**Background**

A maker of flywheels, brake discs and pulleys balances its discs at a hand-loaded bench, which holds up an otherwise automatic line. It needs a vertical balancing machine that measures each disc, drills out the heavy spot, checks the result and sorts out failures with nobody in attendance.

**Goals**

- Main rotor: steel, 250 mm across, 40 mm thick, bore 50 H7, 15 kg. Its drawing allows drilling in the upper face on a 105 mm radius, no deeper than 22 mm.
- Correct up to 1,400 g·mm in one hole and leave no more than 150 g·mm.
- Finish a rotor every 30 s.
- After a change of tooling, accept discs up to 40 kg, 410 mm across and 135 mm thick, set in by hand.
- Keep rejects apart, under lock.
- Nobody outside may reach the spindle, the drill or the transfer while they run.

**Constraints**

- Rotors arrive and leave in one straight line, 1,060 mm above the floor. The next machine's guard docks against the outlet and closes it.
- Space: 2.4 m wide, 3.8 m long, 2.7 m high.
- Mass: 2.4 t at most, for a single crane lift.
- Supplies: 460 V three-phase at 60 Hz, 25 A; air at 6 bar; a chip extractor. The discs must stay dry.
- Twelve machines a year, at a build cost of no more than $120,000 each.
- The maker is a builder of special machines. Tooling that twelve machines a year cannot repay is ruled out. Two fitters assemble each machine, and the shop's guide is 1,500 pieces.

# The design

**What 150 g·mm and 30 seconds ask for**

I start with the hole. A 12 mm drill removes 113 mm² × 0.00785 g/mm³ = 0.89 g per millimetre of depth, which is 93 g·mm at the 105 mm radius. Allowing for the drill's point, 1,400 g·mm needs a hole about 17 mm deep. A 10 mm drill at the full 22 mm reaches only about 1,300 g·mm, so it is out. Since 1 mm of depth is worth 93 g·mm, depth has to be computed and held for each rotor. That calls for a servo and ball screw; a cylinder against a fixed stop can't vary it.

Then the signal. At 420 rpm (44 rad/s), 150 g·mm pulls with 0.00015 kg·m × 1,934 = 0.29 N. The suspension must pass that on and also survive a drill thrust of 2,000 N.

Then time. Lift, move and lower take about 2 s. Two measuring spins take about 4 s each and finding the angle 1 s. Drilling 17 mm at 860 rpm and 0.15 mm per turn takes 8 s, with about 2.5 s for hood and quill to come down and go back. That is roughly 22 s.

**Three stations in a line**

Infeed, spindle and unload nest stand 750 mm apart. A walking beam lifts the waiting and the finished rotor together and moves both one station on. The alternative is one gripper on a gantry. It would carry the finished rotor 750 mm, go back 1,500 mm and bring the next one 750 mm while the spindle stands idle. At 1 m/s that is 3 s of travel against 0.75 s, plus the extra strokes up and down, and more than half of my 8 s reserve is gone.

The beam runs on two profile rails, driven by a 0.75 kW servo and a 25 × 25 ball screw: 2π × 2.39 N·m / 0.025 m = 600 N, about 540 N after losses. Lifting has only two positions, so two guided air cylinders do it. Two posts in bushes take the fork's tilting moment. The rotor rises 65 mm above its seat and clears the raised arbor pin by 11 mm.

Rejects also need only two positions each way. The cost limit decides this one: a gripper on two guided cylinders, setting rejects on a gravity track into a locked cage, not a robot.

**A suspension that feels only one direction**

I choose hard bearings. A soft suspension would need a new calibration for each rotor mass, and this machine sees 15 to 40 kg.

The spindle cartridge hangs in two 42CrMo4 plates, 40 and 35 mm thick. In each, wire-cut slots free an inner ring except for two leaf webs, 2 mm thick and 22 mm long, which lie along the line. The ring yields only across the line, against a piezo force sensor. The drill stands over the line too, so its moment of 2,000 N × 0.105 m = 210 N·m pulls along the webs and not on the sensors. The spindle belt pulls the same way.

A screw bends the webs 0.07 mm to preload the sensor, and a second screw, 0.1 mm clear, catches the ring in a knock. The webs then see 3 × 210,000 × 2 × 0.17 / 22² = 440 MPa; heat-treated 42CrMo4 of this thickness yields at 650 MPa or more.

Disc springs spread the collet with 1,600 N, so the rotor stays held if the air fails. A 90 mm piston at 6 bar releases it with 3,800 N. The 1.5 kW servo drives through 24:72 teeth and also turns the heavy spot under the drill.

**Drilling where we measure**

A separate drilling station would mean clamping the rotor again and losing its angle, so the drill stands over the spindle at the fixed radius. Its servo and 5 mm lead give 2π × 2.39 / 0.005 = 3,000 N, about 2,600 N after losses. An 80 mm quill slides in a grey iron housing. A hexagon drives the drill spindle from a sleeve with its own bearings, which keeps belt pull off the spindle. The 12 mm drill cuts at 32 m/min, dry, under a hood that lands on the rotor and leads to the extractor.

The column is a welded box with 16 mm sides. Thrust bends it with about 700 N·m, only about 1 MPa, so the section is there for stiffness. Its throat stands 235 mm from the spindle's axis, which leaves room for the large discs.

**Base and guard**

A solid polymer-concrete base of 858 × 2,060 × 690 mm would weigh 2.9 t on its own. I weld the base from 76 × 6 square tube under a 25 mm deck, stress relieve it, and then face and drill the deck in one set-up, so that rails, suspension and column share one plane. The cabinet hangs behind on two arms, so everything travels in one lift and stays within the width. The 2.7 m of height lets me leave the guard's roof open, with the drill motor standing up through it.

The guard is stock slotted aluminium profile, with mesh at the ends and 6 mm polycarbonate in front. Mesh openings are 25.4 − 4 = 21.4 mm. From the tunnel's mouth to the nearest point the carriage reaches is 915 mm, beyond an 850 mm arm.

**Making twelve a year**

Nothing gets a permanent mould or a die of its own. Sheet and most plate are laser-cut, and bent where needed. Tube and bar are sawn, and tapped before welding where a panel screws on. Most round parts are turned, and ground only where they seat, seal or slide. The quill housing is cast on a foam pattern, with stock on the faces that are milled and a bore that is honed. Motors, cylinders, ball screws, rails, bearings, sensors, mesh, drives and locks are bought, which also saves pieces.

Assembly runs from the deck outwards: base; suspension and spindle cartridge; column and drill unit; transfer; base panels. Then the guard frame is lowered over them, followed by reject handler, tunnel, conveyor and cage. Cabinet, doors and pendant come next, most of the cables after them, and the closing panels last. The lower suspension plate centres itself on the cartridge before it is screwed up, so the webs start unstrained.

**Check against the brief**

- *1,400 g·mm in one hole:* met, at about 17 mm of the 22 mm allowed.
- *150 g·mm left:* to be tested. An arbor 0.005 mm off centre already gives 15,000 g × 0.005 = 75 g·mm, so the machine is calibrated with a master rotor that is turned half round between two spins, which cancels it. The suspension's resonance, which I want above 23 Hz, is to be measured too.
- *30 s:* to be tested; 22 s by the sum above.
- *Large discs:* met for room and load, at 457 × 152 mm and 45 kg. They need their own tooling, and the drilling radius stays at 105 mm.
- *Rejects under lock:* missed. The cage door has a monitored bolt, but it is released together with those of the guard's doors, and without a key. Once the cage is full, rejects also wait on the track inside the guard, so a key switch must govern the release of all these doors. The pendant's three button places and the eight cores of their cable are taken, so the switch's place and wiring have to be worked out; the model doesn't have it yet. Through an open outlet arms could still reach the track, so the next guard's doors need a key as well.
- *Reach:* missed; to be tested with the outlet docked once the ways in are closed. Undocked, or with the next guard's doors open, it lets an arm in, so a safety circuit must keep the machine from running unless that guard is docked and shut. The safety relay has two inputs free for it. Which contacts that guard has, and how their cable is plugged in, has to be worked out with its maker. In the tunnel an arm alone is too short, but beside the rotor guides it is about 180 mm wide, so a shoulder could follow the arm in. A plate at its mouth must leave only the rotors' own way open; its outline round belt, guides and the stop button's cable has to be worked out. Gaps are also left between the cabinet's back and the guard, 50 mm at the far corner post and 30 mm at the post by the cage and along the sill, which sheet strips must close, clear of the cable that runs there. The model has neither circuit, plate nor strips yet. A hand in the tunnel can still touch a queue stopper, which pushes with up to 160 N at its 2 bar. Whether its pin can injure a finger trapped against rotor or guide has to be worked out before release; if so, it needs a cover or a lower pressure.
- *Line height:* met, 1,060 mm.
- *Space:* met with the doors shut and the pendant parked, 2,140 × 3,450 × 2,440 mm; swung out, both need more room. Is the floor beside the 2.4 m free for that? The buyer has yet to say.
- *Mass:* met by estimate, 2.1 t against 2.4 t; to be weighed.
- *Supplies and dry discs:* met; 6 kW installed, behind two 10 A breakers that add up to 20 of the 25 A, and no coolant.
- *Build cost:* not costed. The parts list has to be priced against the $120,000 before release, along with the two fitters' hours for twelve machines a year. Stock profile, the foam pattern and the air-driven reject handler serve it.
- *1,500 pieces:* missed, at about 1,850. Guard, wiring supports and screws make up much of that. Will the shop accept it, or rather pay for a guard that comes assembled?

One more weak spot: the drill stands 30 mm outside the arbor's rim, so full thrust tips the rotor with 60 N·m. Its weight holds 11 N·m. The collet must hold the rest by friction, about 650 N. Its grip has to be worked out from cone and springs before release, and tested; if it falls short, the rotor needs a rest under the drilled spot or stronger springs.

Next:

1. Settle the outlet's safety circuit with the maker of the next guard and build it in, close the tunnel's mouth and the gaps by the cabinet, and test the reach; release waits for this.
2. Put all the rejects under key, at the next guard's doors as well; release waits for this too.
3. Work out the collet's grip and the queue stopper's danger to fingers, and price the machine; release waits for these as well.
4. Get the shop's answer on the piece count and the buyer's on the floor space; both stay open until then.

design.py (build123d, millimetres) builds the pieces and their assembly, and ends with product, the parts list, where each made piece names the folder of its shop programs. Its other words: bodies: what moves as one, the first standing still; joins: how the copies of a body hold; joints: a tree, each at 0 in the pose drawn; stops: copies that meet at the end of a range; loops: pins that close a linkage; couples: gears, screws, belts and cables; springs: their two ends; cables: drawn only; order: each copy with the way it comes from, and how far; show: about six seconds of the product at work; carries: the load of its use; yearly: how many are made in a year; spec: the ratings, loads, sizes and flows of such a product; drives: what moves each axis; tools: tool points with their payload; unit: two parts of one bought reducer or screw; harnesses: wires and cables with their ends, holds and runs, cut to length. Part 1 of 13:

FILE: design.py
"""Fully automatic vertical balancing machine with drill correction.

The operator stands at +x. Rotors come in at +y, are walked onto the measuring spindle and on to the unload nest,
from which the next machine takes them through the portal at -y; rejects roll into the cage at the rear.
The guard's front corner by the portal is x = y = 0.
Each module gives its sizes, its pieces, and the steps that put them in place.
"""

import math
from collections import namedtuple
from functools import cache

from build123d import *


# ---------------------------------------------------------------- main sizes

DECK = 820  # top of the deck above the floor
DECK_T = 25
GUARD_W, GUARD_L, TOP = 1100, 2280, 2170
LINE_X, LINE_Z = -360, 1060  # the rotors' centre line, and the height at which they rest
SPINDLE_Y = 1080
PITCH = 750  # from station to station
INFEED_Y, UNLOAD_Y = SPINDLE_Y + PITCH, SPINDLE_Y - PITCH
# Loaded through the doors, spindle, column, drill and hood take 45 kg, 457 across and 152 high; tunnel and mast pass 310 across and 95 high.
# Arbor, drilling radius, nests, guides and gripper are set up for one rotor of 15 kg.
TALLEST_ROTOR = 152
ROTOR_D, ROTOR_H, ROTOR_BORE = 250, 40, 50  # that rotor
CORRECTION_R = 105  # radius at which it is drilled
DRILL_Y = SPINDLE_Y + CORRECTION_R

X, Y, Z = Vector(1, 0, 0), Vector(0, 1, 0), Vector(0, 0, 1)
CUT = Mode.SUBTRACT
Chamfer = namedtuple("Chamfer", "size")
C05, C1, C15 = Chamfer(0.5), Chamfer(1), Chamfer(1.5)
TIGHT = 0.01  # interference of a bearing's ring on its shaft or in its bore
SLIP = 0.02  # play of a ground seat that is pushed in by hand
TUBE_INNER_R = 4
RELIEF_R = 1  # in the corners of a thread's relief
TIE_MOUNT, MOUNT_STUD, BRIDGE_H = (16, 24, 7), 8, 5  # a mount for a cable tie, and the height of such a bridge in a bought unit
RJ45 = (12, 7, 14)  # a socket's width, height and depth
BOTH = (-1, 1)
CLEAR = {3: 3.4, 4: 4.5, 5: 5.5, 6: 6.6, 8: 9, 10: 11, 12: 13.5, 16: 17.5}
COARSE = {3: 0.5, 4: 0.7, 5: 0.8, 6: 1, 8: 1.25, 10: 1.5, 12: 1.75, 16: 2, 20: 2.5}

STEEL, SHEET, C45, ALLOY = "mild steel S235", "steel DC01", "steel C45", "alloy steel 42CrMo4"
ALU, ALU_SHEET, EXTRUDED = "aluminium 6061-T6", "aluminium 5052-H32", "aluminium 6063-T6"
BLUE, ORANGE, YELLOW = "#6a8796 paint", "#d2491a paint", "#d9b310 paint"
CREAM, GREY, DARK, BLACK = "#d3cfc0 paint", "#a3a7a5 paint", "#4b4d50 plastic", "#1c1c1e paint"
OILED, BLACKENED, ANODISED = "#5c4a3a paint", "blackened steel", "aluminium"


# ---------------------------------------------------------------- features, used inside BuildPart

def at(origin, z=Z, x=None):
    """The place whose z axis, and if it matters x axis, point as given."""
    return Location(Plane(origin, x_dir=x, z_dir=z))


def span(size):
    """From and to; a single number is a width about zero."""
    return sorted(size) if isinstance(size, tuple) else (-size / 2, size / 2)


def grid(xs, ys, zs):
    """Points at every combination; each of the three is a number or several."""
    xs, ys, zs = (v if isinstance(v, (tuple, list)) else (v,) for v in (xs, ys, zs))
    return [(x, y, z) for x in xs for y in ys for z in zs]


def pair(apart, middle=0):
    return (middle - apart / 2, middle + apart / 2)


def evenly(count, pitch):
    return [pitch * (k - (count - 1) / 2) for k in range(count)]


def raised(points, z):
    return [(x, y, z) for x, y, _ in points]


def ring(d, count, z, start=0, centre=(0, 0)):
    turns = [math.radians(start + 360 * k / count) for k in range(count)]
    return [(centre[0] + d / 2 * math.cos(a), centre[1] + d / 2 * math.sin(a), z) for a in turns]


def block(xs, ys, zs, mode=Mode.ADD):
    (x0, x1), (y0, y1), (z0, z1) = span(xs), span(ys), span(zs)
    with Locations((x0, y0, z0)):
        Box(x1 - x0, y1 - y0, z1 - z0, align=Align.MIN, mode=mode)


def blocks(size, centres, mode=Mode.ADD):
    with Locations(*centres):
        Box(*size, mode=mode)


def rods(d, starts, way, length, mode=Mode.ADD):
    with Locations(*[at(start, way) for start in starts]):
        Cylinder(d / 2, length, align=(Align.CENTER, Align.CENTER, Align.MIN), mode=mode)


def drill(d, starts, way, depth):
    rods(d, starts, way, depth, CUT)


def disc(d, zs, mode=Mode.ADD, centre=(0, 0)):
    z0, z1 = span(zs)
    rods(d, [(*centre, z0)], Z, z1 - z0, mode)


def slots(d, travel, centres, along, zs):
    """Upright slots in which a screw or spigot d can travel along x or y."""
    with BuildSketch(mode=Mode.PRIVATE) as sketch:
        with Locations(*raised(centres, 0)):
            SlotCenterToCenter(travel, d, rotation=90 * along.Y)
    prism(Plane.XY, sketch.sketch, zs, CUT)


def countersink(d, starts, way, depth):
    """Clearance holes for ISO 10642 heads."""
    drill(CLEAR[d], starts, way, depth)
    with Locations(*[at(start, way) for start in starts]):
        Cone(1.12 * d, d / 2, 0.62 * d, align=(Align.CENTER, Align.CENTER, Align.MIN), mode=CUT)


def outline(*corners):
    """A sketch through corners (u, v), (u, v, radius) or (u, v, chamfer)."""
    with BuildSketch() as sketch:
        Polygon(*[corner[:2] for corner in corners], align=None)
        for u, v, edge in (corner for corner in corners if len(corner) == 3):
            vertex = sketch.vertices().sort_by_distance((u, v, 0))[0]
            if isinstance(edge, Chamfer):
                chamfer(vertex, edge.size)
            else:
                fillet(vertex, edge)
    return sketch.sketch


def rounded(us, vs, radius):
    (u0, u1), (v0, v1) = span(us), span(vs)
    return outline((u0, v0, radius), (u1, v0, radius), (u1, v1, radius), (u0, v1, radius))


def hexagon(across_flats):
    return outline(*[corner[:2] for corner in ring(across_flats / math.cos(math.pi / 6), 6, 0)])


def bent(t, *line):
    """The section of sheet t thick along a middle line; the inside radius is t, from 6 mm 1.5 t."""
    points, inside = [Vector(*p) for p in line], t if t < 6 else 1.5 * t
    normals = [Z.cross(b - a).normalized() for a, b in zip(points, points[1:])]
    sides = []
    for side in BOTH:
        corners = []
        for point, before, after in zip(points, normals[:1] + normals, normals + normals[-1:]):
            corner = point + (before + after) * (side * t / 2 / (1 + before.dot(after)))
            turn = before.cross(after).Z
            corners.append((corner.X, corner.Y) if abs(turn) < 1e-6 else (corner.X, corner.Y, inside + t * (turn * side < 0)))
        sides.append(corners)
    return outline(*sides[0], *reversed(sides[1]))


def prism(plane, sketch, along, mode=Mode.ADD):
    """Extrudes a sketch on Plane.XY, XZ or YZ between two values of the third coordinate."""
    start, end = span(along)
    way = Vector(*(abs(c) for c in plane.z_dir))
    extrude(Pos(way * start) * (plane * sketch), amount=end - start, dir=way, mode=mode)


def turned(*corners, mode=Mode.ADD):
    """Revolves corners (diameter, z), with a radius or chamfer as a third value, about z."""
    revolve(Plane.XZ * outline(*[(corner[0] / 2, *corner[1:]) for corner in corners]), Axis.Z, mode=mode)


def relief_d(d, pitch):
    return d - 1.6 * pitch


def thread_relief(d, pitch, zs):
    turned(*[(relief_d(d, pitch), z, RELIEF_R) for z in zs], *[(d + 1, z) for z in zs[::-1]], mode=CUT)


def land(d, zs, shank):
    """Corners of a seat that stands on a thinner shank, with a lead-in at each end."""
    return (shank, zs[0] - 2), (d, zs[0]), (d, zs[1]), (shank, zs[1] + 2)


def tie_bridges(places, h=BRIDGE_H):
    """The bundle lies along x on each bridge, under which its cable tie passes."""
    length, w, _ = TIE_MOUNT
    with Locations(*places):
        with Locations((0, 0, h / 2)):
            Box(length, w, h)
        with Locations((0, 0, h - 3.25)):
            Box(6, w, 2.5, mode=CUT)


def box_tube(w, h, wall, zs):
    prism(Plane.XY, rounded(w, h, wall + TUBE_INNER_R), zs)
    prism(Plane.XY, rounded(w - 2 * wall, h - 2 * wall, TUBE_INNER_R), zs, CUT)


def pan(w, h, depth, t):
    """Sheet with four flanges toward +z and relieved corners; its outer face lies on z = 0."""
    for plane, across, along in ((Plane.XZ, w, h), (Plane.YZ, h, w)):
        a = (across - t) / 2
        prism(plane, bent(t, (-a, depth), (-a, t / 2), (a, t / 2), (a, depth)), along - 4 * t - 1)


# ---------------------------------------------------------------- the parts list, and steps of assembly

PIECES, PLACES, BODIES, JOINS = {}, {}, {"frame": []}, []
CLOSING_STEPS = []  # lids and panels that go on once the machine is wired


def made(material, finish, *names, **more):
    for name in names:
        PIECES[name] = {"folder": name.lower().replace(" ", "_"), "material": material, "finish": finish, **more}


def bought(name, what, material, finish, grams, **more):
    PIECES[name] = {"bought": what, "material": material, "finish": finish, "grams": grams, **more}


def threads(d, starts, way, length, male=False, pitch=None):
    return [{"male": male, "d": d, "pitch": pitch or COARSE[d], "from": Vector(p), "to": Vector(p) + way * length} for p in starts]


def put(piece, places=(0, 0, 0), way=Z, travel=100):
    """The step that brings copies of a piece to their places (points or locations) from the side named by way."""
    names = []
    for place in places if isinstance(places, list) else [places]:
        names.append(f"{piece}-{len(places_of(piece)) + 1}")
        PLACES[names[-1]] = place if isinstance(place, Location) else Pos(*place)
    return {"put": names, "from": way, "travel": travel}


def copies_of(piece):
    return [name for name in PLACES if name.rpartition("-")[0] == piece]


def places_of(piece):
    return [PLACES[name] for name in copies_of(piece)]


def together(first, *others):
    """One step for the parts of a bought unit."""
    return {**first, "put": [name for step in (first, *others) for name in step["put"]]}


def singly(step):
    return [{**step, "put": [name]} for name in step["put"]]


def by_way_of(step, *moves):
    """The step with further moves, from where its straight way begins outward."""
    return {"put": step["put"], "path": [step["from"] * step["travel"], *moves]}


def group(name, steps, way=Z, travel=300, **more):
    """Steps done aside, and the step that brings the result to the machine."""
    way_in = more if "path" in more else {"from": way, "travel": travel, **more}
    return [{"group": name, "steps": steps}, {"put": ["@" + name], **way_in}]


def swung(place, axis, angle=90):
    return {"at": place.position, "axis": axis, "angle": angle}


def wound(piece, place):
    """The step that lays a belt, O-ring or gasket round what is there."""
    return {"put": put(piece, place)["put"], "in_place": "wound"}


def each(steps):
    for step in steps if isinstance(steps, list) else [steps]:
        yield from each(step["steps"]) if "group" in step else [step]


def names_in(steps):
    return [name for step in each(steps) for name in step["put"] if name in PLACES]


def on(body, steps):
    """Copies that no body has claimed yet move with this one."""
    claimed = {name for names in BODIES.values() for name in names}
    BODIES.setdefault(body, []).extend(name for name in names_in(steps) if name not in claimed)
    return steps


def fit_motor(name, place, body, way, travel=100):
    return together(put(name + " case", place, way, travel), on(body, put(name + " shaft", place)))


def joined(how, step, *mates):
    """Joins the step's copies to the mates: all to one, one to all, or in turn."""
    names = step["put"]
    JOINS.extend([names[k % len(names)], mates[k % len(mates)], how] for k in range(max(len(names), len(mates))))
    return step


def point_of(place, point):
    return (place * Pos(*point)).position


def seen_from(place, points):
    return [point_of(place, point) for point in points]


def spread(places, holes, z=0):
    return [(x + u, y + v, z) for x, y, _ in places for u, v, _ in holes]


def way_of(place, way):
    return point_of(place, way) - place.position


def posed(place, steps):
    """Carries steps that were laid out about a module's own origin to its place."""
    for name in names_in(steps):
        PLACES[name] = place * PLACES[name]
    for step in each(steps):
        if "from" in step:
            step["from"] = way_of(place, step["from"])
        if "turn" in step:
            step["turn"].update(at=point_of(place, step["turn"]["at"]), axis=way_of(place, step["turn"]["axis"]))
    return steps


# ---------------------------------------------------------------- fasteners

# Screws in turning and travelling pieces, the set screws and the pull pin are set with medium thread locker
STANDARD = {"Cap screw": "ISO4762", "Button screw": "ISO7380", "Flat screw": "ISO10642", "Set screw": "ISO4026"}
CAP_HEAD = {3: 5.5, 4: 7, 5: 8.5, 6: 10, 8: 13, 10: 16, 12: 18, 16: 24}
BUTTON_HEAD = {5: 9.5, 6: 10.5, 8: 14}
HEX_KEY = {3: 2.5, 4: 3, 5: 4, 6: 5, 8: 6, 10: 8, 12: 10, 16: 14}
SLOT_MOUTH, SLOT_LIP, SLOT_FLOOR, SLOT_ROOM, CORE = 8.2, 4.5, 12.25, 20, 6.8  # slot I8
DOWEL_D, DOWEL_L = 8, 40


def make_cap_screw(d, length):
    with BuildPart() as screw:
        turned((0, -length), (d, -length), (d, 0), (CAP_HEAD[d], 0), (CAP_HEAD[d], d), (0, d))
        prism(Plane.XY, hexagon(HEX_KEY[d]), (0.45 * d, d), CUT)
    return screw.part


def make_button_screw(d, length):
    head = BUTTON_HEAD[d]
    with BuildPart() as screw:
        turned((0, -length), (d, -length), (d, 0), (head, 0), (head, 0.1 * d), (0.85 * d, 0.55 * d), (0, 0.55 * d))
        prism(Plane.XY, hexagon(0.62 * d), (0.2 * d, d), CUT)
    return screw.part


def make_flat_screw(d, length):
    with BuildPart() as screw:
        turned((0, -length), (d, -length), (d, -0.62 * d), (2.24 * d, 0), (0, 0))
        prism(Plane.XY, hexagon(0.65 * d), (-0.4 * d, 0), CUT)
    return screw.part


def make_set_screw(d, length):
    with BuildPart() as screw:
        disc(d, (-length, 0))
        prism(Plane.XY, hexagon(d / 2), (-0.4 * d, 0), CUT)
    return screw.part


def make_nut(d, across_flats, height):
    with BuildPart() as nut:
        prism(Plane.XY, hexagon(across_flats), (0, height))
        disc(d, (0, height), CUT)
    return nut.part


def make_dowel_pin():
    with BuildPart() as pin:
        turned((0, 0), (DOWEL_D, 0, C05), (DOWEL_D, DOWEL_L, C05), (0, DOWEL_L))
    return pin.part


def make_hammer_nut():
    """For slot I8, which runs along x; the profile's face is z = 0."""
    with BuildPart() as nut:
        block(7.8, 15.5, (-SLOT_LIP - 4, -SLOT_LIP))
        disc(7.6, (-SLOT_LIP, 2 - SLOT_LIP))
        disc(6, (-SLOT_FLOOR, 0), CUT)
    return nut.part


PIECES["Dowel pin"] = {"bought": f"ISO2338 {DOWEL_D}x{DOWEL_L}"}
bought("Hammer nut", "hammer nut for profile, slot 8, M6", "mild steel", "zinc steel", 4, threads=threads(6, [(0, 0, 2 - SLOT_LIP)], -Z, 6))


def screws(kind, d, length, heads, way, lead=15):
    """The step that drives screws along way until their heads bear at the points given; their tips start lead before those."""
    piece = f"{kind} M{d}x{length}"
    PIECES[piece] = {"bought": f"{STANDARD[kind]} M{d}x{length}"}
    return put(piece, [at(head, -way) for head in heads], -way, length + lead)


def hammer_nuts(points, out, along):
    """Each goes in through the mouth of a slot that opens toward out, and takes a quarter turn."""
    return [{**put("Hammer nut", at(p, out, along), out, 15), "turn": {"at": Vector(p), "axis": out, "angle": 90}} for p in points]


def on_slots(piece, place, holes, t, kind="Flat screw", length=16):
    """A piece t thick, seated at its z = 0 on slotted profiles; holes are (x, y, way of the slot)."""
    nuts = [step for x, y, along in holes for step in hammer_nuts([(x, y, 0)], Z, along)]
    return posed(place, [*nuts, put(piece, travel=30), screws(kind, 6, length, [(x, y, t) for x, y, _ in holes], -Z, 35)])


# ---------------------------------------------------------------- base

BASE_W, BASE_L = 858, 2060  # over the panels
BASE_X, BASE_Y = -547, 1100  # its middle
FOOT_Z, FOOT_T, FOOT_W, FOOT_L = 80, 25, 152, 924
BASE_Z = FOOT_Z + FOOT_T
BASE_H = DECK - DECK_T - BASE_Z
SKIN, TUBE, TUBE_WALL = 3, 76, 6
FRAME_W, FRAME_L = BASE_W - 2 * SKIN, BASE_L - 2 * SKIN
ACCESS_L, CORNER_RETURN, SEAM = 1450, 29, 1.5
PANEL_EDGE = 17  # panel screws from the upper and lower edge
PANEL_ROWS = pair(BASE_H - 2 * PANEL_EDGE)
ACCESS_SCREWS, CORNER_SCREW, END_SCREWS = (-490, 0, 490), 880, (-335, 0, 335)
SIDE_SCREWS = (-CORNER_SCREW, *ACCESS_SCREWS, CORNER_SCREW)
PULL_Y, PULL_Z, PULL_SPAN = pair(610), 92, 108  # handles on the access panel, from its middle
FOOT_X = -33  # the foot bars stand out at the rear
LEVEL_APART, ANCHOR_APART, FOOT_HOLE_Y = 854, 354, -46
OUTRIGGER_Y, OUTRIGGER_L, OUTRIGGER_WALL, CABINET_Z = (-170, 726), 605, 10, 470  # arms that carry the cabinet under its back and front
CABINET_BOLT_X = (-1250, -1480)
CAB_PORT, CAB_PORT_D = (790, 590), 150  # cable way through the rear panel and the cabinet's back
TUBE_PORT, CABLE_HOLE_D = (1700, 660), 50  # the air tubes' way through the rear panel
CABLE_HOLES = [(-1020, 720), (-625, 1029), (-865, 960), (-850, 1940), (-660, 530), (-600, 1500), (-420, 780), (-125, 2185)]  # in the deck
TIE_BAR = (20, 6, 1516)  # flat bars to which the cables are tied, one for each kind: under the bearers, and on the outriggers
BASE_BARS = {"control": -810, "feedback": -755, "air": -700, "motor": -540}
REAR_BARS = {"rear control": -1050, "rear motor": -995}
REAR_BAR_SCREWS = grid(list(REAR_BARS.values()), [BASE_Y + y for y in OUTRIGGER_Y], CABINET_Z + TIE_BAR[1])
BASE_STUD = at((BASE_X - FRAME_W / 2 + TUBE, BASE_Y + OUTRIGGER_Y[0], 500), X)  # earths the frame


def make_foot_bar():
    with BuildPart() as bar:
        block(FOOT_L, FOOT_W, (0, FOOT_T))
        drill(16, grid(pair(LEVEL_APART), FOOT_HOLE_Y, 0), Z, FOOT_T)
        drill(22, grid((-ANCHOR_APART, 0, ANCHOR_APART), FOOT_HOLE_Y, 0), Z, FOOT_T)
    return bar.part


def base_tube(length, holes=()):
    with BuildPart() as tube:
        box_tube(TUBE, TUBE, TUBE_WALL, length)
        if holes:
            drill(6, grid(TUBE / 2, TUBE / 2 - PANEL_EDGE, holes), -X, TUBE_WALL)
    return tube.part


def make_base_rail():
    return base_tube(FRAME_L - 2 * SKIN, SIDE_SCREWS)  # short of the corner panels' bends


def make_base_end_rail():
    return base_tube(FRAME_W - 2 * TUBE, END_SCREWS)


def make_base_leg():
    return base_tube(BASE_H - 2 * TUBE)


def make_base_floor():  # keeps hands from the spindle's belt
    with BuildPart() as floor:
        block(FRAME_W - 2 * TUBE, FRAME_L - 2 * TUBE, (0, 2))
    return floor.part


def make_outrigger():
    with BuildPart() as arm:
        box_tube(TUBE, TUBE, OUTRIGGER_WALL, (0, OUTRIGGER_L))
        drill(10, grid(0, TUBE / 2, [BASE_X - FRAME_W / 2 - x for x in CABINET_BOLT_X]), -Y, OUTRIGGER_WALL)
        drill(6, grid(0, TUBE / 2, [BASE_X - FRAME_W / 2 - x for x in REAR_BARS.values()]), -Y, OUTRIGGER_WALL)
    return arm.part


def make_access_panel():
    with BuildPart() as panel:
        block(ACCESS_L, BASE_H, (0, SKIN))
        drill(CLEAR[6], grid(ACCESS_SCREWS, PANEL_ROWS, 0) + grid(PULL_Y, pair(PULL_SPAN, PULL_Z), 0), Z, SKIN)
    return panel.part


def make_corner_panel():
    """Wraps the frame's corner, which lies on the z axis."""
    with BuildPart() as panel:
        prism(Plane.XY, bent(SKIN, (SKIN - CORNER_RETURN, -SKIN / 2), (SKIN / 2, -SKIN / 2), (SKIN / 2, (FRAME_L - ACCESS_L) / 2 - SEAM)), BASE_H)
        drill(CLEAR[6], grid(0, FRAME_L / 2 - CORNER_SCREW, PANEL_ROWS), X, SKIN)
    return panel.part


def make_end_panel():
    with BuildPart() as panel:
        block((-BASE_W / 2, BASE_W / 2 - CORNER_RETURN - SEAM), BASE_H, (0, SKIN))
        drill(CLEAR[6], grid(END_SCREWS, PANEL_ROWS, 0), Z, SKIN)
    return panel.part


def make_rear_panel():
    with BuildPart() as panel:
        block(FRAME_L - 2 * SEAM, BASE_H, (0, SKIN))
        drill(CLEAR[6], grid(SIDE_SCREWS, PANEL_ROWS, 0), Z, SKIN)
        blocks((TUBE + 16, TUBE + 16, 4 * SKIN), grid(OUTRIGGER_Y, OUTRIGGER_Z, 0), CUT)
        for d, (y, z) in ((CAB_PORT_D, CAB_PORT), (CABLE_HOLE_D, TUBE_PORT)):
            disc(d, (0, SKIN), CUT, (y - BASE_Y, z - BASE_Z - BASE_H / 2))
        drill_for_mounts("Rear panel-1", SKIN)
    return panel.part


def bow_handle(centres, reach, d, thread):
    """Stands on z = 0 with its feet along x."""
    with BuildPart() as handle:
        with BuildLine(Plane.XZ):
            FilletPolyline((-centres / 2, 0), (-centres / 2, reach), (centres / 2, reach), (centres / 2, 0), radius=1.3 * d)
        with BuildSketch():
            with Locations((-centres / 2, 0)):
                Circle(d / 2)
        sweep()
        drill(thread, grid(pair(centres), 0, 0), Z, 22)
    return handle.part


def make_panel_handle():
    return bow_handle(PULL_SPAN, 48, 15, 6)


def levelling_foot(pad, stud, height):
    with BuildPart() as foot:
        turned((0, 0), (pad, 0), (pad, 7), (1.8 * stud, 20), (stud, 20), (stud, height), (0, height))
        prism(Plane.XY, hexagon(1.4 * stud), (20, 30))
    return foot.part


def make_levelling_foot():
    return levelling_foot(100, 16, BASE_Z + 17)


def cable_bushing(d, length):
    """Its flange stands on z = 0; the shank is squeezed into a hole of d."""
    with BuildPart() as bushing:
        turned((d - 4, -length), (d + 0.5, -length), (d + 0.5, 0), (d + 6, 0), (d + 6, 2), (d - 4, 2, C1))
    return bushing.part


def cable_seal(d, length, leads, squeeze=1.6):
    """A bushing that is closed but for a tight hole round each lead (diameter, x, y)."""
    with BuildPart() as seal:
        turned((0, -length), (d + squeeze, -length, C1), (d + squeeze, 0), (d + 6, 0), (d + 6, 2), (0, 2))
        for size, x, y in leads:
            disc(size, (-length, 2), CUT, (x, y))
    return seal.part


def make_small_bushing():
    return cable_seal(GLAND_HOLE_D, 3 * CAB_T, [(CONDUIT_D, 0, 0)])


def make_entry_seal():
    """Seals and grips each cable that passes the cabinet's back; a second one leads those of the base through its rear panel."""
    return cable_seal(CAB_PORT_D, 14, [(d, LANE_PITCH * column, LANE_PITCH * row) for d, column, row in LANES.values()])


def make_deck_bushing():
    return cable_bushing(CABLE_HOLE_D, DECK_T)


def make_tie_bar():
    with BuildPart() as bar:
        block(*TIE_BAR)
        drill(CLEAR[6], grid(0, TIE_BAR[1] / 2, pair(OUTRIGGER_Y[1] - OUTRIGGER_Y[0])), -Y, TIE_BAR[1])
    return bar.part


def make_earth_stud():
    """Drawn with its washers and nut; the washer under the nut is toothed"""
    with BuildPart() as stud:
        turned((0, 0), (25, 0), (25, 4), (12, 4), (12, 8), (6, 8), (6, 16), (0, 16))
        with BuildSketch(Plane.XY.offset(8)):
            with PolarLocations(6, 8):
                Rectangle(3, 1.5)
        extrude(amount=-0.7, mode=CUT)
        prism(Plane.XY, hexagon(10), (8, 13))
    return stud.part


made(STEEL, OILED, "Foot bar", "Deck")
made(STEEL, BLUE, "Base rail", "Base end rail", "Base leg", "Outrigger", "Tie bar")
made(SHEET, BLUE, "Base floor", "Access panel", "Corner panel", "End panel", "Rear panel")
bought("Panel handle", "bow handle, 108 centres, M6", "aluminium", ANODISED, 85, threads=threads(6, grid(pair(PULL_SPAN), 0, 0), Z, 22))
bought("Levelling foot", "levelling foot M16 x 92, steel pad 100, 20 kN", "steel", "zinc steel", 900, threads=threads(16, [(0, 0, 30)], Z, BASE_Z - 13, True))
PIECES["Nut M16"] = {"bought": "ISO4032 M16"}
bought("Deck bushing", f"push-in cable grommet for a {CABLE_HOLE_D} hole, {DECK_T} long", "rubber", "black rubber", 10)
bought("Entry seal", f"split multi-cable entry grommet for a {CAB_PORT_D} hole, seals and strain-relieves each cable, IP65", "rubber EPDM", "black rubber", 300)
bought("Earth stud", "weld-on earthing boss 25 with stud M6, plain washer, toothed lock washer DIN 6797 and nut", STEEL, "zinc steel", 23)

BASE = Pos(BASE_X, BASE_Y, BASE_Z + BASE_H / 2)
OUTRIGGER_Z = CABINET_Z - TUBE / 2 - BASE.position.Z
RAIL_X, RAIL_Y, RAIL_Z = (FRAME_W - TUBE) / 2, (FRAME_L - TUBE) / 2, (BASE_H - TUBE) / 2
LEVEL_POINTS = [(x, y) for x in pair(LEVEL_APART, BASE_X + FOOT_X) for y in pair(FRAME_L - 2 * FOOT_HOLE_Y, BASE_Y)]


def tube_place(centre, out, up):
    """A frame tube with its screw holes toward out, near the edge toward up."""
    return at(centre, out.cross(up), out)


LOWER_RAILS, UPPER_RAILS = (["Base rail-1"] * 2 + ["Base rail-2"] * 2), (["Base rail-3"] * 2 + ["Base rail-4"] * 2)
BASE_STEPS = [
    *posed(BASE, [
        put("Foot bar", [at((FOOT_X, s * FRAME_L / 2, -BASE_H / 2 - FOOT_T), Z, X * -s) for s in BOTH]),
        joined("weld", put("Base rail", [tube_place((s * RAIL_X, 0, -RAIL_Z), X * s, -Z) for s in BOTH]), *["Foot bar-1"] * 2, *["Foot bar-2"] * 2),
        joined("weld", put("Base end rail", [tube_place((0, s * RAIL_Y, -RAIL_Z), Y * s, -Z) for s in BOTH]), *LOWER_RAILS),
        joined("weld", put("Base floor", (0, 0, -RAIL_Z)), "Base rail-1", "Base rail-2", "Base end rail-1", "Base end rail-2"),
        joined("weld", put("Base leg", grid(-RAIL_X, (-RAIL_Y, *OUTRIGGER_Y, RAIL_Y), 0)), *["Base rail-1"] * 4, *["Base rail-3"] * 4),
        joined("weld", put("Base leg", grid(RAIL_X, (-RAIL_Y, *pair(ACCESS_L), RAIL_Y), 0)), *["Base rail-2"] * 4, *["Base rail-4"] * 4),
        put("Base rail", [tube_place((s * RAIL_X, 0, RAIL_Z), X * s, Z) for s in BOTH]),
        joined("weld", put("Base end rail", [tube_place((0, s * RAIL_Y, RAIL_Z), Y * s, Z) for s in BOTH]), *UPPER_RAILS),
        joined("weld", put("Base end rail", [at((0, y, RAIL_Z), X, Y) for y in (-250, 500)]), *UPPER_RAILS),  # bearers under the deck
        joined("weld", put("Outrigger", [at((-FRAME_W / 2, y, OUTRIGGER_Z), -X, -Y) for y in OUTRIGGER_Y], -X), "Base leg-2", "Base leg-3"),
    ]),
    *[joined("weld", put("Tie bar", at((x, 1342, DECK - DECK_T - TUBE - TIE_BAR[1] / 2), Y, X), Y, 1600), *[f"Base end rail-{k}" for k in (4, 5, 6)])
      for x in BASE_BARS.values()],
    joined("weld", put("Deck", (0, 0, DECK)), "Base rail-3", "Base rail-4", "Base end rail-5", "Base end rail-6"),
    joined("weld", put("Earth stud", BASE_STUD, X, 30), "Base leg-2"),
    joined("press", put("Deck bushing", [(x, y, DECK) for x, y in CABLE_HOLES], Z, 40), "Deck-1"),
    put("Levelling foot", [(x, y, 0) for x, y in LEVEL_POINTS], -Z, 60),
    put("Nut M16", [(x, y, BASE_Z) for x, y in LEVEL_POINTS], Z, 30),
]
PANEL_STEPS = posed(BASE, [
    put("Rear panel", at((-BASE_W / 2, 0, 0), X, Y), -X, OUTRIGGER_L + 40),
    screws("Button screw", 6, 12, grid(-BASE_W / 2, SIDE_SCREWS, PANEL_ROWS), X),
    *[joined("press", put(piece, at((x - BASE_W / 2, y - BASE_Y, z - BASE.position.Z), way, Y), way, 40), "Rear panel-1")
      for piece, x, (y, z), way in (("Entry seal", SKIN, CAB_PORT, X), ("Deck bushing", 0, TUBE_PORT, -X))],
    put("Corner panel", [at((FRAME_W / 2, s * FRAME_L / 2, 0), Z * -s, X) for s in BOTH], X, 200),
    screws("Button screw", 6, 12, grid(BASE_W / 2, pair(2 * CORNER_SCREW), PANEL_ROWS), -X),
    *[step for s, upper in zip(BOTH, (END_SCREWS, END_SCREWS[2])) for step in (  # the far panel's other two screws come with the air panel
        put("End panel", at((0, s * FRAME_L / 2, 0), Y * s, X), Y * s, 20),
        screws("Button screw", 6, 12, grid(END_SCREWS, s * BASE_L / 2, PANEL_ROWS[0]) + grid(upper, s * BASE_L / 2, PANEL_ROWS[1]), Y * -s))],
]) + [
    put("Tie bar", [at((x, BASE_Y + sum(OUTRIGGER_Y) / 2, CABINET_Z + TIE_BAR[1] / 2), Y, X) for x in REAR_BARS.values()], -X, OUTRIGGER_L),
    screws("Button screw", 6, 16, REAR_BAR_SCREWS, -Z),
]
CLOSING_STEPS += posed(BASE, [
    *group("access panel", [
        put("Access panel", at((FRAME_W / 2, 0, 0), X, Y)),
        put("Panel handle", [at((BASE_W / 2, y, PULL_Z), X, Z) for y in PULL_Y], X),
        screws("Button screw", 6, 12, grid(FRAME_W / 2, PULL_Y, pair(PULL_SPAN, PULL_Z)), X),
    ], path=[X * 50, Z * -20, X * 250]),
    screws("Button screw", 6, 12, grid(BASE_W / 2, ACCESS_SCREWS, PANEL_ROWS), -X),
])


# ---------------------------------------------------------------- guard: slotted profile, mesh and doors

P = 40  # profile grid
CORE_THREAD = 24  # depth of the M8 thread in a profile's core
GRIP = 26  # metal under the head of a bolt that passes through a profile
FRONT, REAR, NEAR, FAR = -P / 2, P / 2 - GUARD_W, P / 2, GUARD_L - P / 2  # middle planes of the walls
SILL, HEAD, WAIST = DECK + P, TOP - P, 1220  # top of the sills, underside of the top rails and of the end screens
POST_H, END_W = HEAD - SILL, GUARD_W - 2 * P
HINGE_POST_Y, REAR_POST_Y, SHORT_POST_Y, REAR_WAIST = 168, 623, 375, 1280
REAR_RAILS = (WAIST + P / 2, 1925)  # along the cabinet's back
HEADER_H = 3 * P
HEADER_BOLTS = (HEAD - 100, HEAD - 60)
SIDELIGHT_W, SIDELIGHT_H = HINGE_POST_Y - 1.5 * P, POST_H - HEADER_H
PORTAL_X, PORTAL_Z, PORTAL_REAR_Z = -585, 820, 850  # its rear post; lower ends of its posts
PORTAL_W, LOW_W = FRONT - PORTAL_X - P, PORTAL_X - REAR - P
SCREEN_H, REAR_H = HEAD - WAIST - 2 * P, HEAD - REAR_WAIST - P / 2
TUNNEL_L, TUNNEL_H, TUNNEL_CROSS = 710, 300, 60
TUNNEL_FIXINGS, CAGE_FIXINGS = (911, 1120), (922, 1150)  # heights at which they are joined to the guard
CAGE_L, CAGE_W, CAGE_Z = 400, REAR_POST_Y - 1.5 * P, 800  # clear length and height, clear width, middle of its lower rails
GAP = 5  # round the doors
DOOR_Z, DOOR_H = SILL + 2 * GAP, POST_H - 3 * GAP
LEAF_W = 485
NARROW_LEAF_W = GUARD_L - 2 * HINGE_POST_Y - P - 3 * LEAF_W - 5 * GAP
LEAF_Y = [HINGE_POST_Y + P / 2 + GAP + k * (LEAF_W + GAP) for k in range(4)]
HINGE_Z, HINGE_OUT, HINGE_L, HINGE_KNUCKLE = (1026, 1947), 9, 90, 36
HINGE_T, HINGE_RIB_W, HINGE_RIB_H = 4.6, 8, 2  # the leaves fill the gap, and each has a rib in its slot's mouth
HINGE_SLOT = -HINGE_OUT - P / 2
HINGE_SCREWS = {-1: pair((HINGE_L + HINGE_KNUCKLE) / 2), 1: pair(HINGE_KNUCKLE / 2)}  # of the frame's leaf and the door's
HANDLE_SPAN, HANDLE_Z, LOW_HANDLE_Z = 196, 1498, 1140
CAGE_DOOR_W, CAGE_DOOR_H = CAGE_W - 2 * GAP, CAGE_L - 4 * GAP
IO_X, IO_Z, IO_BLOCK_Z = -195, 1130, (1300, 1520, 1740, 1960)  # the post that carries the sensor boxes
SENSOR_BOX_SOCKETS, SENSOR_BOX_HOLES = grid(0, evenly(5, 22), 34), grid(0, pair(134), 0)
MESH_PITCH, WIRE, MESH_BITE = 25.4, 4, 12.2
PANE_T, PANE_BITE, PANE_SQUEEZE = 6, 9, 0.45
PLATE_T, GUSSET, GUSSET_LAP = 6, 160, 20
PLATE_HOLES = [(x, 0, Y) for x in pair(P)]
GUSSET_HOLES = [(x, GUSSET_LAP + P / 2, X) for x in (1.5 * P, GUSSET - P / 2)] + [(P / 2, y, Y) for y in (2 * P, GUSSET - P / 2)]
LOCK_X, LOCK_D, LOCK_Z = -22, 40, 2230  # the guard lock's face and depth, height of its tongue
LOCK_BRACKET_T, TONGUE_PLATE_T = 5, 10
LOCK_HOLES = [(x, 72) for x in (-88, 8)]
BOLT_LOCK, BOLT_D, BOLT_THROW, BOLT_EDGE = (20, 150, P), 10, 20, 100  # under each leaf that has no tongue
BOLT_LOCK_HOLES, KEEPER_HOLES = grid(0, pair(110), P - 8), [(x, 0, X) for x in pair(P)]
BOLT_LOCK_CROSS_HOLES, BOLT_LOCK_GLAND = grid(0, pair(60), P / 2), Vector(0, BOLT_LOCK[1] / 2 + 8, 12)
STOP_STATION_HOLES = [(x, 0, X) for x in pair(90)]
TUNNEL_FLOOR_T, TUNNEL_FLOOR_SCREWS = 3, grid((FRONT, PORTAL_X), pair(TUNNEL_L - 160, GUARD_L + TUNNEL_L / 2), DECK)
TUNNEL_TIES = [GUARD_L + TUNNEL_L / 2 + MESH_PITCH * k for k in (-8.5, 0.5, 8.5)]  # tie mounts on its rear sill
SILL_BOLTS = [(x, y, Y) for x in (FRONT, REAR) for y in (200, GUARD_L / 2, GUARD_L - 200)]

# A profile runs along z from 0; its cores are tapped at so many ends, the lower first. Each bolt is (z, the way it points, its offset across, thread).
Member = namedtuple("Member", "length bolts cells tapped key_holes", defaults=((), (1, 1), 2, False))
KEY_HOLE_D, KEY_HOLE_END = 7, 30  # through the slots, near both ends
Bolt = namedtuple("Bolt", "z way across d", defaults=(0, 8))


def end_bolts(length):
    return [Bolt(P / 2, Y), Bolt(length - P / 2, Y)]


def handle_bolts(height):
    return [Bolt(z - DOOR_Z - P, X) for z in pair(HANDLE_SPAN, height)]

MEMBERS = {
    "Front sill": Member(GUARD_L, [Bolt(y, Y) for y in (NEAR, HINGE_POST_Y, GUARD_L - HINGE_POST_Y, FAR)], tapped=0),
    "Rear sill": Member(GUARD_L - 2 * P, [Bolt(REAR_POST_Y - P, Y)]),
    "End sill": Member(END_W, [Bolt(LOW_W + P / 2, Y)]),
    "Front top rail": Member(GUARD_L - 2 * P, [Bolt(y - P, -Y) for y in (HINGE_POST_Y, GUARD_L - HINGE_POST_Y)]),
    "Rear top rail": Member(GUARD_L - 2 * P, [Bolt(y - P, -Y) for y in (SHORT_POST_Y, REAR_POST_Y)]),
    "End top rail": Member(END_W, key_holes=True),
    "Front post": Member(POST_H, [Bolt(z - SILL, Y) for z in HEADER_BOLTS]),
    "Near corner post": Member(POST_H, [Bolt(WAIST - P / 2 - SILL, X), Bolt(REAR_WAIST - SILL, Y)]),
    "Far corner post": Member(POST_H, [Bolt(WAIST - P / 2 - SILL, X)] + [Bolt(z - SILL, -Y) for z in REAR_RAILS]),
    "Rear post": Member(POST_H, [Bolt(REAR_RAILS[0] - SILL, Y)] + [Bolt(z - SILL, -Y) for z in (REAR_WAIST, *HEADER_BOLTS)]
        + [Bolt(z - SILL, -X, 0, 6) for z in CAGE_FIXINGS]),
    "Front header": Member(SIDELIGHT_W, cells=(1, 3)),
    "Rear header": Member(REAR_POST_Y - SHORT_POST_Y - P, cells=(1, 3)),
    "Reject lintel": Member(CAGE_W, [Bolt(SHORT_POST_Y - P, Y)]),
    "Rear rail": Member(FAR - REAR_POST_Y - P),
    "Low rail": Member(LOW_W),
    "Outfeed post": Member(WAIST - SILL, [Bolt(WAIST - P / 2 - SILL, -X, -P / 2)], (1, 2), 1),
    "Infeed post": Member(WAIST - SILL, [Bolt(WAIST - P / 2 - SILL, -X)] + [Bolt(z - SILL, Y, 0, 6) for z in TUNNEL_FIXINGS], tapped=1),
    "Screen rail": Member(END_W, end_bolts(END_W), tapped=0),
    "Screen stile": Member(SCREEN_H, key_holes=True),
    "Sensor post": Member(TOP - IO_Z, [Bolt(z - IO_Z, -Y, 0, 6) for z in (WAIST + P / 2, HEAD + P / 2)], (1, 2), 0),
    "Portal front post": Member(WAIST + P - PORTAL_Z, [Bolt(WAIST + P / 2 - PORTAL_Z, -X, y) for y in pair(P)], (1, 2), 0),
    "Portal rear post": Member(WAIST + P - PORTAL_REAR_Z, [Bolt(WAIST + P / 2 - PORTAL_REAR_Z, X, y) for y in pair(P)] + [Bolt(z, Y, 0, 6)
        for z in (50, 290)], (1, 2), 0),
    "Portal beam": Member(PORTAL_W, cells=(2, 1)),
    "Tunnel top rail": Member(TUNNEL_L, [Bolt(z, -Y) for z in (P / 2, TUNNEL_L - P / 2)] + [Bolt(z, X) for z in (TUNNEL_CROSS, TUNNEL_L - TUNNEL_CROSS)],
        tapped=0),
    "Tunnel stile": Member(TUNNEL_H),
    "Tunnel cross rail": Member(PORTAL_W),
    "Cage rail": Member(CAGE_L, key_holes=True),
    "Cage cross rail": Member(CAGE_W),
    "Cage door rail": Member(CAGE_DOOR_W, end_bolts(CAGE_DOOR_W), tapped=0),
    "Cage handle stile": Member(CAGE_DOOR_H - 2 * P, [Bolt(z, X, 0, 6) for z in pair(PULL_SPAN, CAGE_DOOR_H / 2 - P)]),
    "Door rail": Member(LEAF_W, end_bolts(LEAF_W), tapped=0),
    "Narrow door rail": Member(NARROW_LEAF_W, end_bolts(NARROW_LEAF_W), tapped=0),
    "Door stile": Member(DOOR_H - 2 * P),
    "Handle stile": Member(DOOR_H - 2 * P, handle_bolts(HANDLE_Z)),
    "Low handle stile": Member(DOOR_H - 2 * P, handle_bolts(LOW_HANDLE_Z)),
}
OPENINGS = {  # clear width and height that each infill closes
    "Screen mesh": (END_W - 2 * P, SCREEN_H),
    "Low mesh": (LOW_W, WAIST - P - SILL),
    "Rear mesh": (SHORT_POST_Y - 1.5 * P, REAR_H),
    "Narrow mesh": (REAR_POST_Y - SHORT_POST_Y - P, REAR_H - HEADER_H),
    "Tunnel mesh": (TUNNEL_L - 2 * P, TUNNEL_H),
    "Tunnel roof mesh": (PORTAL_W, TUNNEL_L - 2 * TUNNEL_CROSS - P),
    "Cage mesh": (CAGE_L, CAGE_L),
    "Cage roof mesh": (CAGE_L, CAGE_W),
    "Cage door mesh": (CAGE_DOOR_W - 2 * P, CAGE_DOOR_H - 2 * P),
    "Sidelight": (SIDELIGHT_W, SIDELIGHT_H),
    "Door": (LEAF_W - 2 * P, DOOR_H - 2 * P),
    "Narrow door": (NARROW_LEAF_W - 2 * P, DOOR_H - 2 * P),
}


def cores(cells):
    return [evenly(count, P) for count in cells]


@cache
def profile_section(cells):
    """Slots I8 all round, a core hole in each cell, and a void between cells."""
    xs, ys = cores(cells)
    half = [(SLOT_MOUTH / 2, 0), (SLOT_MOUTH / 2, SLOT_LIP), (SLOT_ROOM / 2, SLOT_LIP), (SLOT_ROOM / 2, 7.5), (SLOT_ROOM / 2 + 7.5 - SLOT_FLOOR, SLOT_FLOOR)]
    w, h = P * cells[0], P * cells[1]
    mouths = [Pos(x, s * h / 2) * Rot(Z=90 + 90 * s) for x in xs for s in BOTH] + [Pos(s * w / 2, y) * Rot(Z=90 * s) for y in ys for s in BOTH]
    voids = [Pos(x, y + P / 2) for x in xs for y in ys[:-1]] + [Pos(x + P / 2, y) * Rot(Z=90) for x in xs[:-1] for y in ys]
    with BuildSketch() as section:
        RectangleRounded(w, h, 2)
        with Locations(*mouths):
            Polygon(*half, *[(-u, v) for u, v in reversed(half)], align=None, mode=CUT)
        with Locations(*grid(xs, ys, 0)):
            Circle(CORE / 2, mode=CUT)
        if voids:
            with Locations(*voids):
                Rectangle(22, 13, mode=CUT)
    return section.sketch


def bolt_head(member, bolt):
    half, across = (P * member.cells[0] / 2, Y) if bolt.way.X else (P * member.cells[1] / 2, X)
    return bolt.way * (half - GRIP) + across * bolt.across + Z * bolt.z


def profile(name):
    member = MEMBERS[name]
    with BuildPart() as bar:
        prism(Plane.XY, profile_section(member.cells), (0, member.length))
        if member.tapped:
            drill(8, grid(*cores(member.cells), (0, member.length - CORE_THREAD)[:member.tapped]), Z, CORE_THREAD)
        if member.key_holes:
            drill(KEY_HOLE_D, grid(-P / 2, 0, (KEY_HOLE_END, member.length - KEY_HOLE_END)), X, P)
        for bolt in member.bolts:
            drill(CLEAR[bolt.d], [bolt_head(member, bolt)], bolt.way, GRIP)
            drill(CAP_HEAD[bolt.d] + 1, [bolt_head(member, bolt)], -bolt.way, 2 * P)
    return bar.part


def make_front_sill():
    return profile("Front sill")


def make_rear_sill():
    return profile("Rear sill")


def make_end_sill():
    return profile("End sill")


def make_front_top_rail():
    return profile("Front top rail")


def make_rear_top_rail():
    return profile("Rear top rail")


def make_end_top_rail():
    return profile("End top rail")


def make_front_post():
    return profile("Front post")


def make_near_corner_post():
    return profile("Near corner post")


def make_far_corner_post():
    return profile("Far corner post")


def make_rear_post():
    return profile("Rear post")


def make_front_header():
    return profile("Front header")


def make_rear_header():
    return profile("Rear header")


def make_reject_lintel():
    return profile("Reject lintel")


def make_rear_rail():
    return profile("Rear rail")


def make_low_rail():
    return profile("Low rail")


def make_outfeed_post():
    return profile("Outfeed post")


def make_infeed_post():
    return profile("Infeed post")


def make_screen_rail():
    return profile("Screen rail")


def make_screen_stile():
    return profile("Screen stile")


def make_sensor_post():
    return profile("Sensor post")


def make_portal_front_post():
    return profile("Portal front post")


def make_portal_rear_post():
    return profile("Portal rear post")


def make_portal_beam():
    return profile("Portal beam")


def make_tunnel_top_rail():
    return profile("Tunnel top rail")


def make_tunnel_stile():
    return profile("Tunnel stile")


def make_tunnel_cross_rail():
    return profile("Tunnel cross rail")


def make_cage_rail():
    return profile("Cage rail")


def make_cage_cross_rail():
    return profile("Cage cross rail")


def make_cage_door_rail():
    return profile("Cage door rail")


def make_cage_handle_stile():
    return profile("Cage handle stile")


def make_door_rail():
    return profile("Door rail")


def make_narrow_door_rail():
    return profile("Narrow door rail")


def make_door_stile():
    return profile("Door stile")


def make_handle_stile():
    return profile("Handle stile")


def make_low_handle_stile():
    return profile("Low handle stile")


def make_mesh(w, h):
    """Welded wire, cut to reach into the slots round an opening; the wires are hexagonal."""
    xs, ys = ([MESH_PITCH * (k - (size - 8) // MESH_PITCH / 2) for k in range(int((size - 8) // MESH_PITCH) + 1)] for size in (w, h))
    wire = hexagon(WIRE).face()
    with BuildPart() as mesh:
        prism(Plane.XZ, Sketch([Pos(x, -WIRE / 2) * wire for x in xs]), h + 2 * MESH_BITE)
        prism(Plane.YZ, Sketch([Pos(y, WIRE / 2) * wire for y in ys]), w + 2 * MESH_BITE)
    return mesh.part


def pane(w, h):
    with BuildPart() as sheet:
        block(w + 2 * PANE_BITE, h + 2 * PANE_BITE, PANE_T)
    return sheet.part


def make_sidelight_pane():
    return pane(*OPENINGS["Sidelight"])


def make_door_pane():
    return pane(*OPENINGS["Door"])


def make_narrow_door_pane():
    return pane(*OPENINGS["Narrow door"])


def make_gasket(w, h):
    """A channel that grips the pane's edge, with lips on the profiles' faces."""
    with BuildPart() as gasket:
        block(w + 2 * SLOT_FLOOR, h + 2 * SLOT_FLOOR, SLOT_MOUTH)
        block(w, h, 20)
        block(w - 4, h - 4, 20, CUT)
        block(*[size - 2 * PANE_SQUEEZE for size in (w + 2 * PANE_BITE, h + 2 * PANE_BITE, PANE_T)], CUT)
    return gasket.part


def make_corner_connector():
    """Three walls, toward +x, +y and +z, each screwed to a profile's core."""
    with BuildPart() as corner:
        block(*[(2 - P / 2, P / 2)] * 3)
        block(*[(-P / 2, P / 2 - PLATE_T)] * 3, CUT)
        for way in (X, Y, Z):
            drill(CLEAR[8], [(0, 0, 0)], way, P / 2)
        disc(4, (-P / 2, -8), CUT, (16.5, 16.5))
    return corner.part


def make_corner_cap():
    with BuildPart() as cap:
        block(P, P, P)
        block(*[(2 - P / 2, P / 2)] * 3, CUT)
        disc(4.04, (2 - P / 2, -10), centre=(16.5, 16.5))
    return cap.part


def make_post_cap():
    with BuildPart() as cap:
        prism(Plane.XY, rounded(P + 2, 2 * P, 3), (0, 4))
        rods(CORE + 0.04, grid(0, pair(P), 0), -Z, 10)
    return cap.part


def make_joining_plate():
    with BuildPart() as plate:
        prism(Plane.XY, rounded(2 * P - 2, P - 2, 3), (0, PLATE_T))
        countersink(6, [(x, y, PLATE_T) for x, y, _ in PLATE_HOLES], -Z, PLATE_T)
    return plate.part


def make_door_gusset():
    """Laps the sill or top rail, so that the folding leaf cannot be pushed into the guard."""
    with BuildPart() as gusset:
        prism(Plane.XY, outline((0, 0, 3), (GUSSET, 0, 3), (GUSSET, 50, 3), (P, GUSSET, 3), (0, GUSSET, 3)), (0, PLATE_T))
        drill(CLEAR[6], raised(GUSSET_HOLES, 0), Z, PLATE_T)
    return gusset.part


def make_outfeed_bracket():
    """Seats on the portal's face; its shelf takes the end of the line's conveyor."""
    with BuildPart() as bracket:
        prism(Plane.YZ, bent(3, (38, 1.5), (-32.5, 1.5), (-32.5, -78)), (-49, P))
        prism(Plane.XZ, outline((-49, -8), (-304, -58), (-304, -78), (-49, -78)), (-34, -31))
        drill(CLEAR[6], [(x, y, 0) for x, y, _ in PLATE_HOLES], Z, 3)
    return bracket.part


def hinge_leaf(side, reach, length):
    """The pin lies on z; the leaf reaches along -x into the gap between two profiles, and seats on the frame's (-1) or the door's (1)."""
    seat = side * GAP / 2
    block((-reach, 0), (seat, seat - side * HINGE_T), length)
    block(pair(HINGE_RIB_W, HINGE_SLOT), (seat, seat + side * HINGE_RIB_H), length)
    disc(16, length)
    countersink(6, grid(HINGE_SLOT, seat - side * HINGE_T, HINGE_SCREWS[side]), Y * side, HINGE_T + HINGE_RIB_H)


def make_hinge_frame_leaf():
    with BuildPart() as leaf:
        hinge_leaf(-1, HINGE_OUT + P - 2, HINGE_L)
        block((-P - 1, 10), 20, HINGE_KNUCKLE + 0.2, CUT)
        disc(8, HINGE_L, CUT)
    return leaf.part


def make_hinge_door_leaf():
    with BuildPart() as leaf:
        hinge_leaf(1, P, HINGE_KNUCKLE)
        disc(8.1, HINGE_L, CUT)
    return leaf.part


def make_hinge_pin():
    with BuildPart() as pin:
        disc(8.02, HINGE_L)
        disc(14, (HINGE_L / 2, HINGE_L / 2 + 2))
    return pin.part


def make_door_handle():
    return bow_handle(HANDLE_SPAN, 50, 17, 8)


def make_guard_lock():
    """Its back lies on z = 0; the tongue enters along -z at x = y = 0."""
    with BuildPart() as lock:
        prism(Plane.XY, outline((-103, -25, 6), (-26, -25), (-26, -48, 3), (22, -48, 3), (22, 89, 6), (-103, 89, 6)), (0, LOCK_D - 2))
        prism(Plane.XY, outline((-100, -22, 5), (-28, -22), (-28, 24), (19, 24), (19, 86, 5), (-100, 86, 5)), (LOCK_D - 2, LOCK_D))
        block((-22, 20), (-18, 18), (LOCK_D - 2, LOCK_D + 2))
        block(24, 5, (14, LOCK_D + 2), CUT)
        disc(16, (LOCK_D, LOCK_D + 5), centre=(-62, 18))  # manual release
        block(pair(2, -62), pair(16, 18), (LOCK_D + 3, LOCK_D + 5), CUT)
        rods(7, [(-92, -14, LOCK_D), (-36, -14, LOCK_D), (11, 32, LOCK_D)], Z, 1.5)  # heads of the cover's screws
        rods(20, [(-30, 89, LOCK_D / 2)], Y, 22)  # cable gland
        drill(CLEAR[6], [(x, y, 0) for x, y in LOCK_HOLES], Z, LOCK_D)
    return lock.part


def make_lock_bracket():
    """Stands on the top rail, with its origin on the slot below the tongue."""
    face, t = LOCK_X - LOCK_D - FRONT, LOCK_BRACKET_T
    with BuildPart() as bracket:
        prism(Plane.XZ, bent(t, (14, t / 2), (face - t / 2, t / 2), (face - t / 2, LOCK_Z - TOP + 85)), (-100, 20))
        drill(CLEAR[6], grid(0, (-85, -45), 0), Z, t)
        drill(6, [(face, x, LOCK_Z - TOP + y) for x, y in LOCK_HOLES], -X, t)
    return bracket.part


def make_tongue_plate():
    rise = LOCK_Z - (DOOR_Z + DOOR_H - P / 2)
    with BuildPart() as plate:
        prism(Plane.XY, rounded(60, (-14, rise + 20), 3), (0, TONGUE_PLATE_T))
        drill(CLEAR[6], grid(pair(34), 0, 0), Z, TONGUE_PLATE_T)
        drill(CLEAR[5], grid(pair(30), rise, 0), Z, TONGUE_PLATE_T)
    return plate.part


def make_lock_tongue():
    with BuildPart() as tongue:
        block(42, 14, (-8, 0))
        block(16, 3, (-44, -8))
        drill(5, grid(pair(30), 0, 0), -Z, 8)
    return tongue.part


def make_bolt_lock_case():
    """Stands on z = 0; a spring throws its bolt upward, the solenoid draws it back."""
    w, length, h = BOLT_LOCK
    with BuildPart() as case:
        prism(Plane.XY, rounded(w, length, 2), (0, h))
        disc(BOLT_D + 0.1, (2, h), CUT)
        disc(BOLT_D + 4.1, (2, BOLT_THROW + 6), CUT)
        rods(12, [BOLT_LOCK_GLAND], -Y, 8)  # cable gland
        drill(CLEAR[6], BOLT_LOCK_HOLES, -Z, h)
        drill(CAP_HEAD[6] + 1, BOLT_LOCK_HOLES, Z, h)
        drill(CLEAR[6], BOLT_LOCK_CROSS_HOLES, X, w)
        drill(CAP_HEAD[6] + 1, BOLT_LOCK_CROSS_HOLES, -X, w)
    return case.part


def make_bolt_lock_shaft():
    with BuildPart() as bolt:
        foot = BOLT_THROW + 2
        turned((0, foot), (BOLT_D + 4, foot), (BOLT_D + 4, foot + 4), (BOLT_D, foot + 4), (BOLT_D, foot + 41, C1), (0, foot + 41))
    return bolt.part


def make_bolt_keeper():
    """The bolt enters a groove along its underside, wherever the leaf's play has left it."""
    with BuildPart() as eye:
        prism(Plane.XY, rounded(60, P - 4, 3), (0, BOLT_LOCK[0]))
        block(60, (-P / 2, -6), pair(BOLT_D + 1, BOLT_LOCK[0] / 2), CUT)
        drill(CLEAR[6], raised(KEEPER_HOLES, 0), Z, BOLT_LOCK[0])
        drill(CAP_HEAD[6] + 1, raised(KEEPER_HOLES, BOLT_LOCK[0] / 2), Z, BOLT_LOCK[0])
    return eye.part


def make_stop_station():  # one where the rotors are set on, one over the cage's door
    with BuildPart() as station:
        prism(Plane.XY, rounded(106, P - 2, 4), (0, 6))
        prism(Plane.XY, rounded(72, P - 2, 4), (6, 32))
        rods(12, [(36, 0, 22)], X, 3)  # cable gland
        turned((0, 32), (22, 32), (22, 46), (36, 48), (36, 58, 5), (0, 58))
        drill(CLEAR[6], raised(STOP_STATION_HOLES, 0), Z, 6)
    return station.part


def make_sensor_box():
    """Four M12 sockets for sensors, and one for the trunk cable."""
    with BuildPart() as box:
        prism(Plane.XY, rounded(30, 150, 5), (0, 6))
        block(30, 116, (6, 24))
        rods(14, SENSOR_BOX_SOCKETS, -Z, 10)
        drill(CLEAR[6], SENSOR_BOX_HOLES, Z, 6)
    return box.part


made(EXTRUDED, ANODISED, *MEMBERS)
made(ALU, ANODISED, "Joining plate", "Door gusset")
made("PC", "clear", "Sidelight pane", "Door pane", "Narrow door pane")
made(STEEL, OILED, "Outfeed bracket")
made(STEEL, BLACK, "Lock bracket", "Tongue plate")
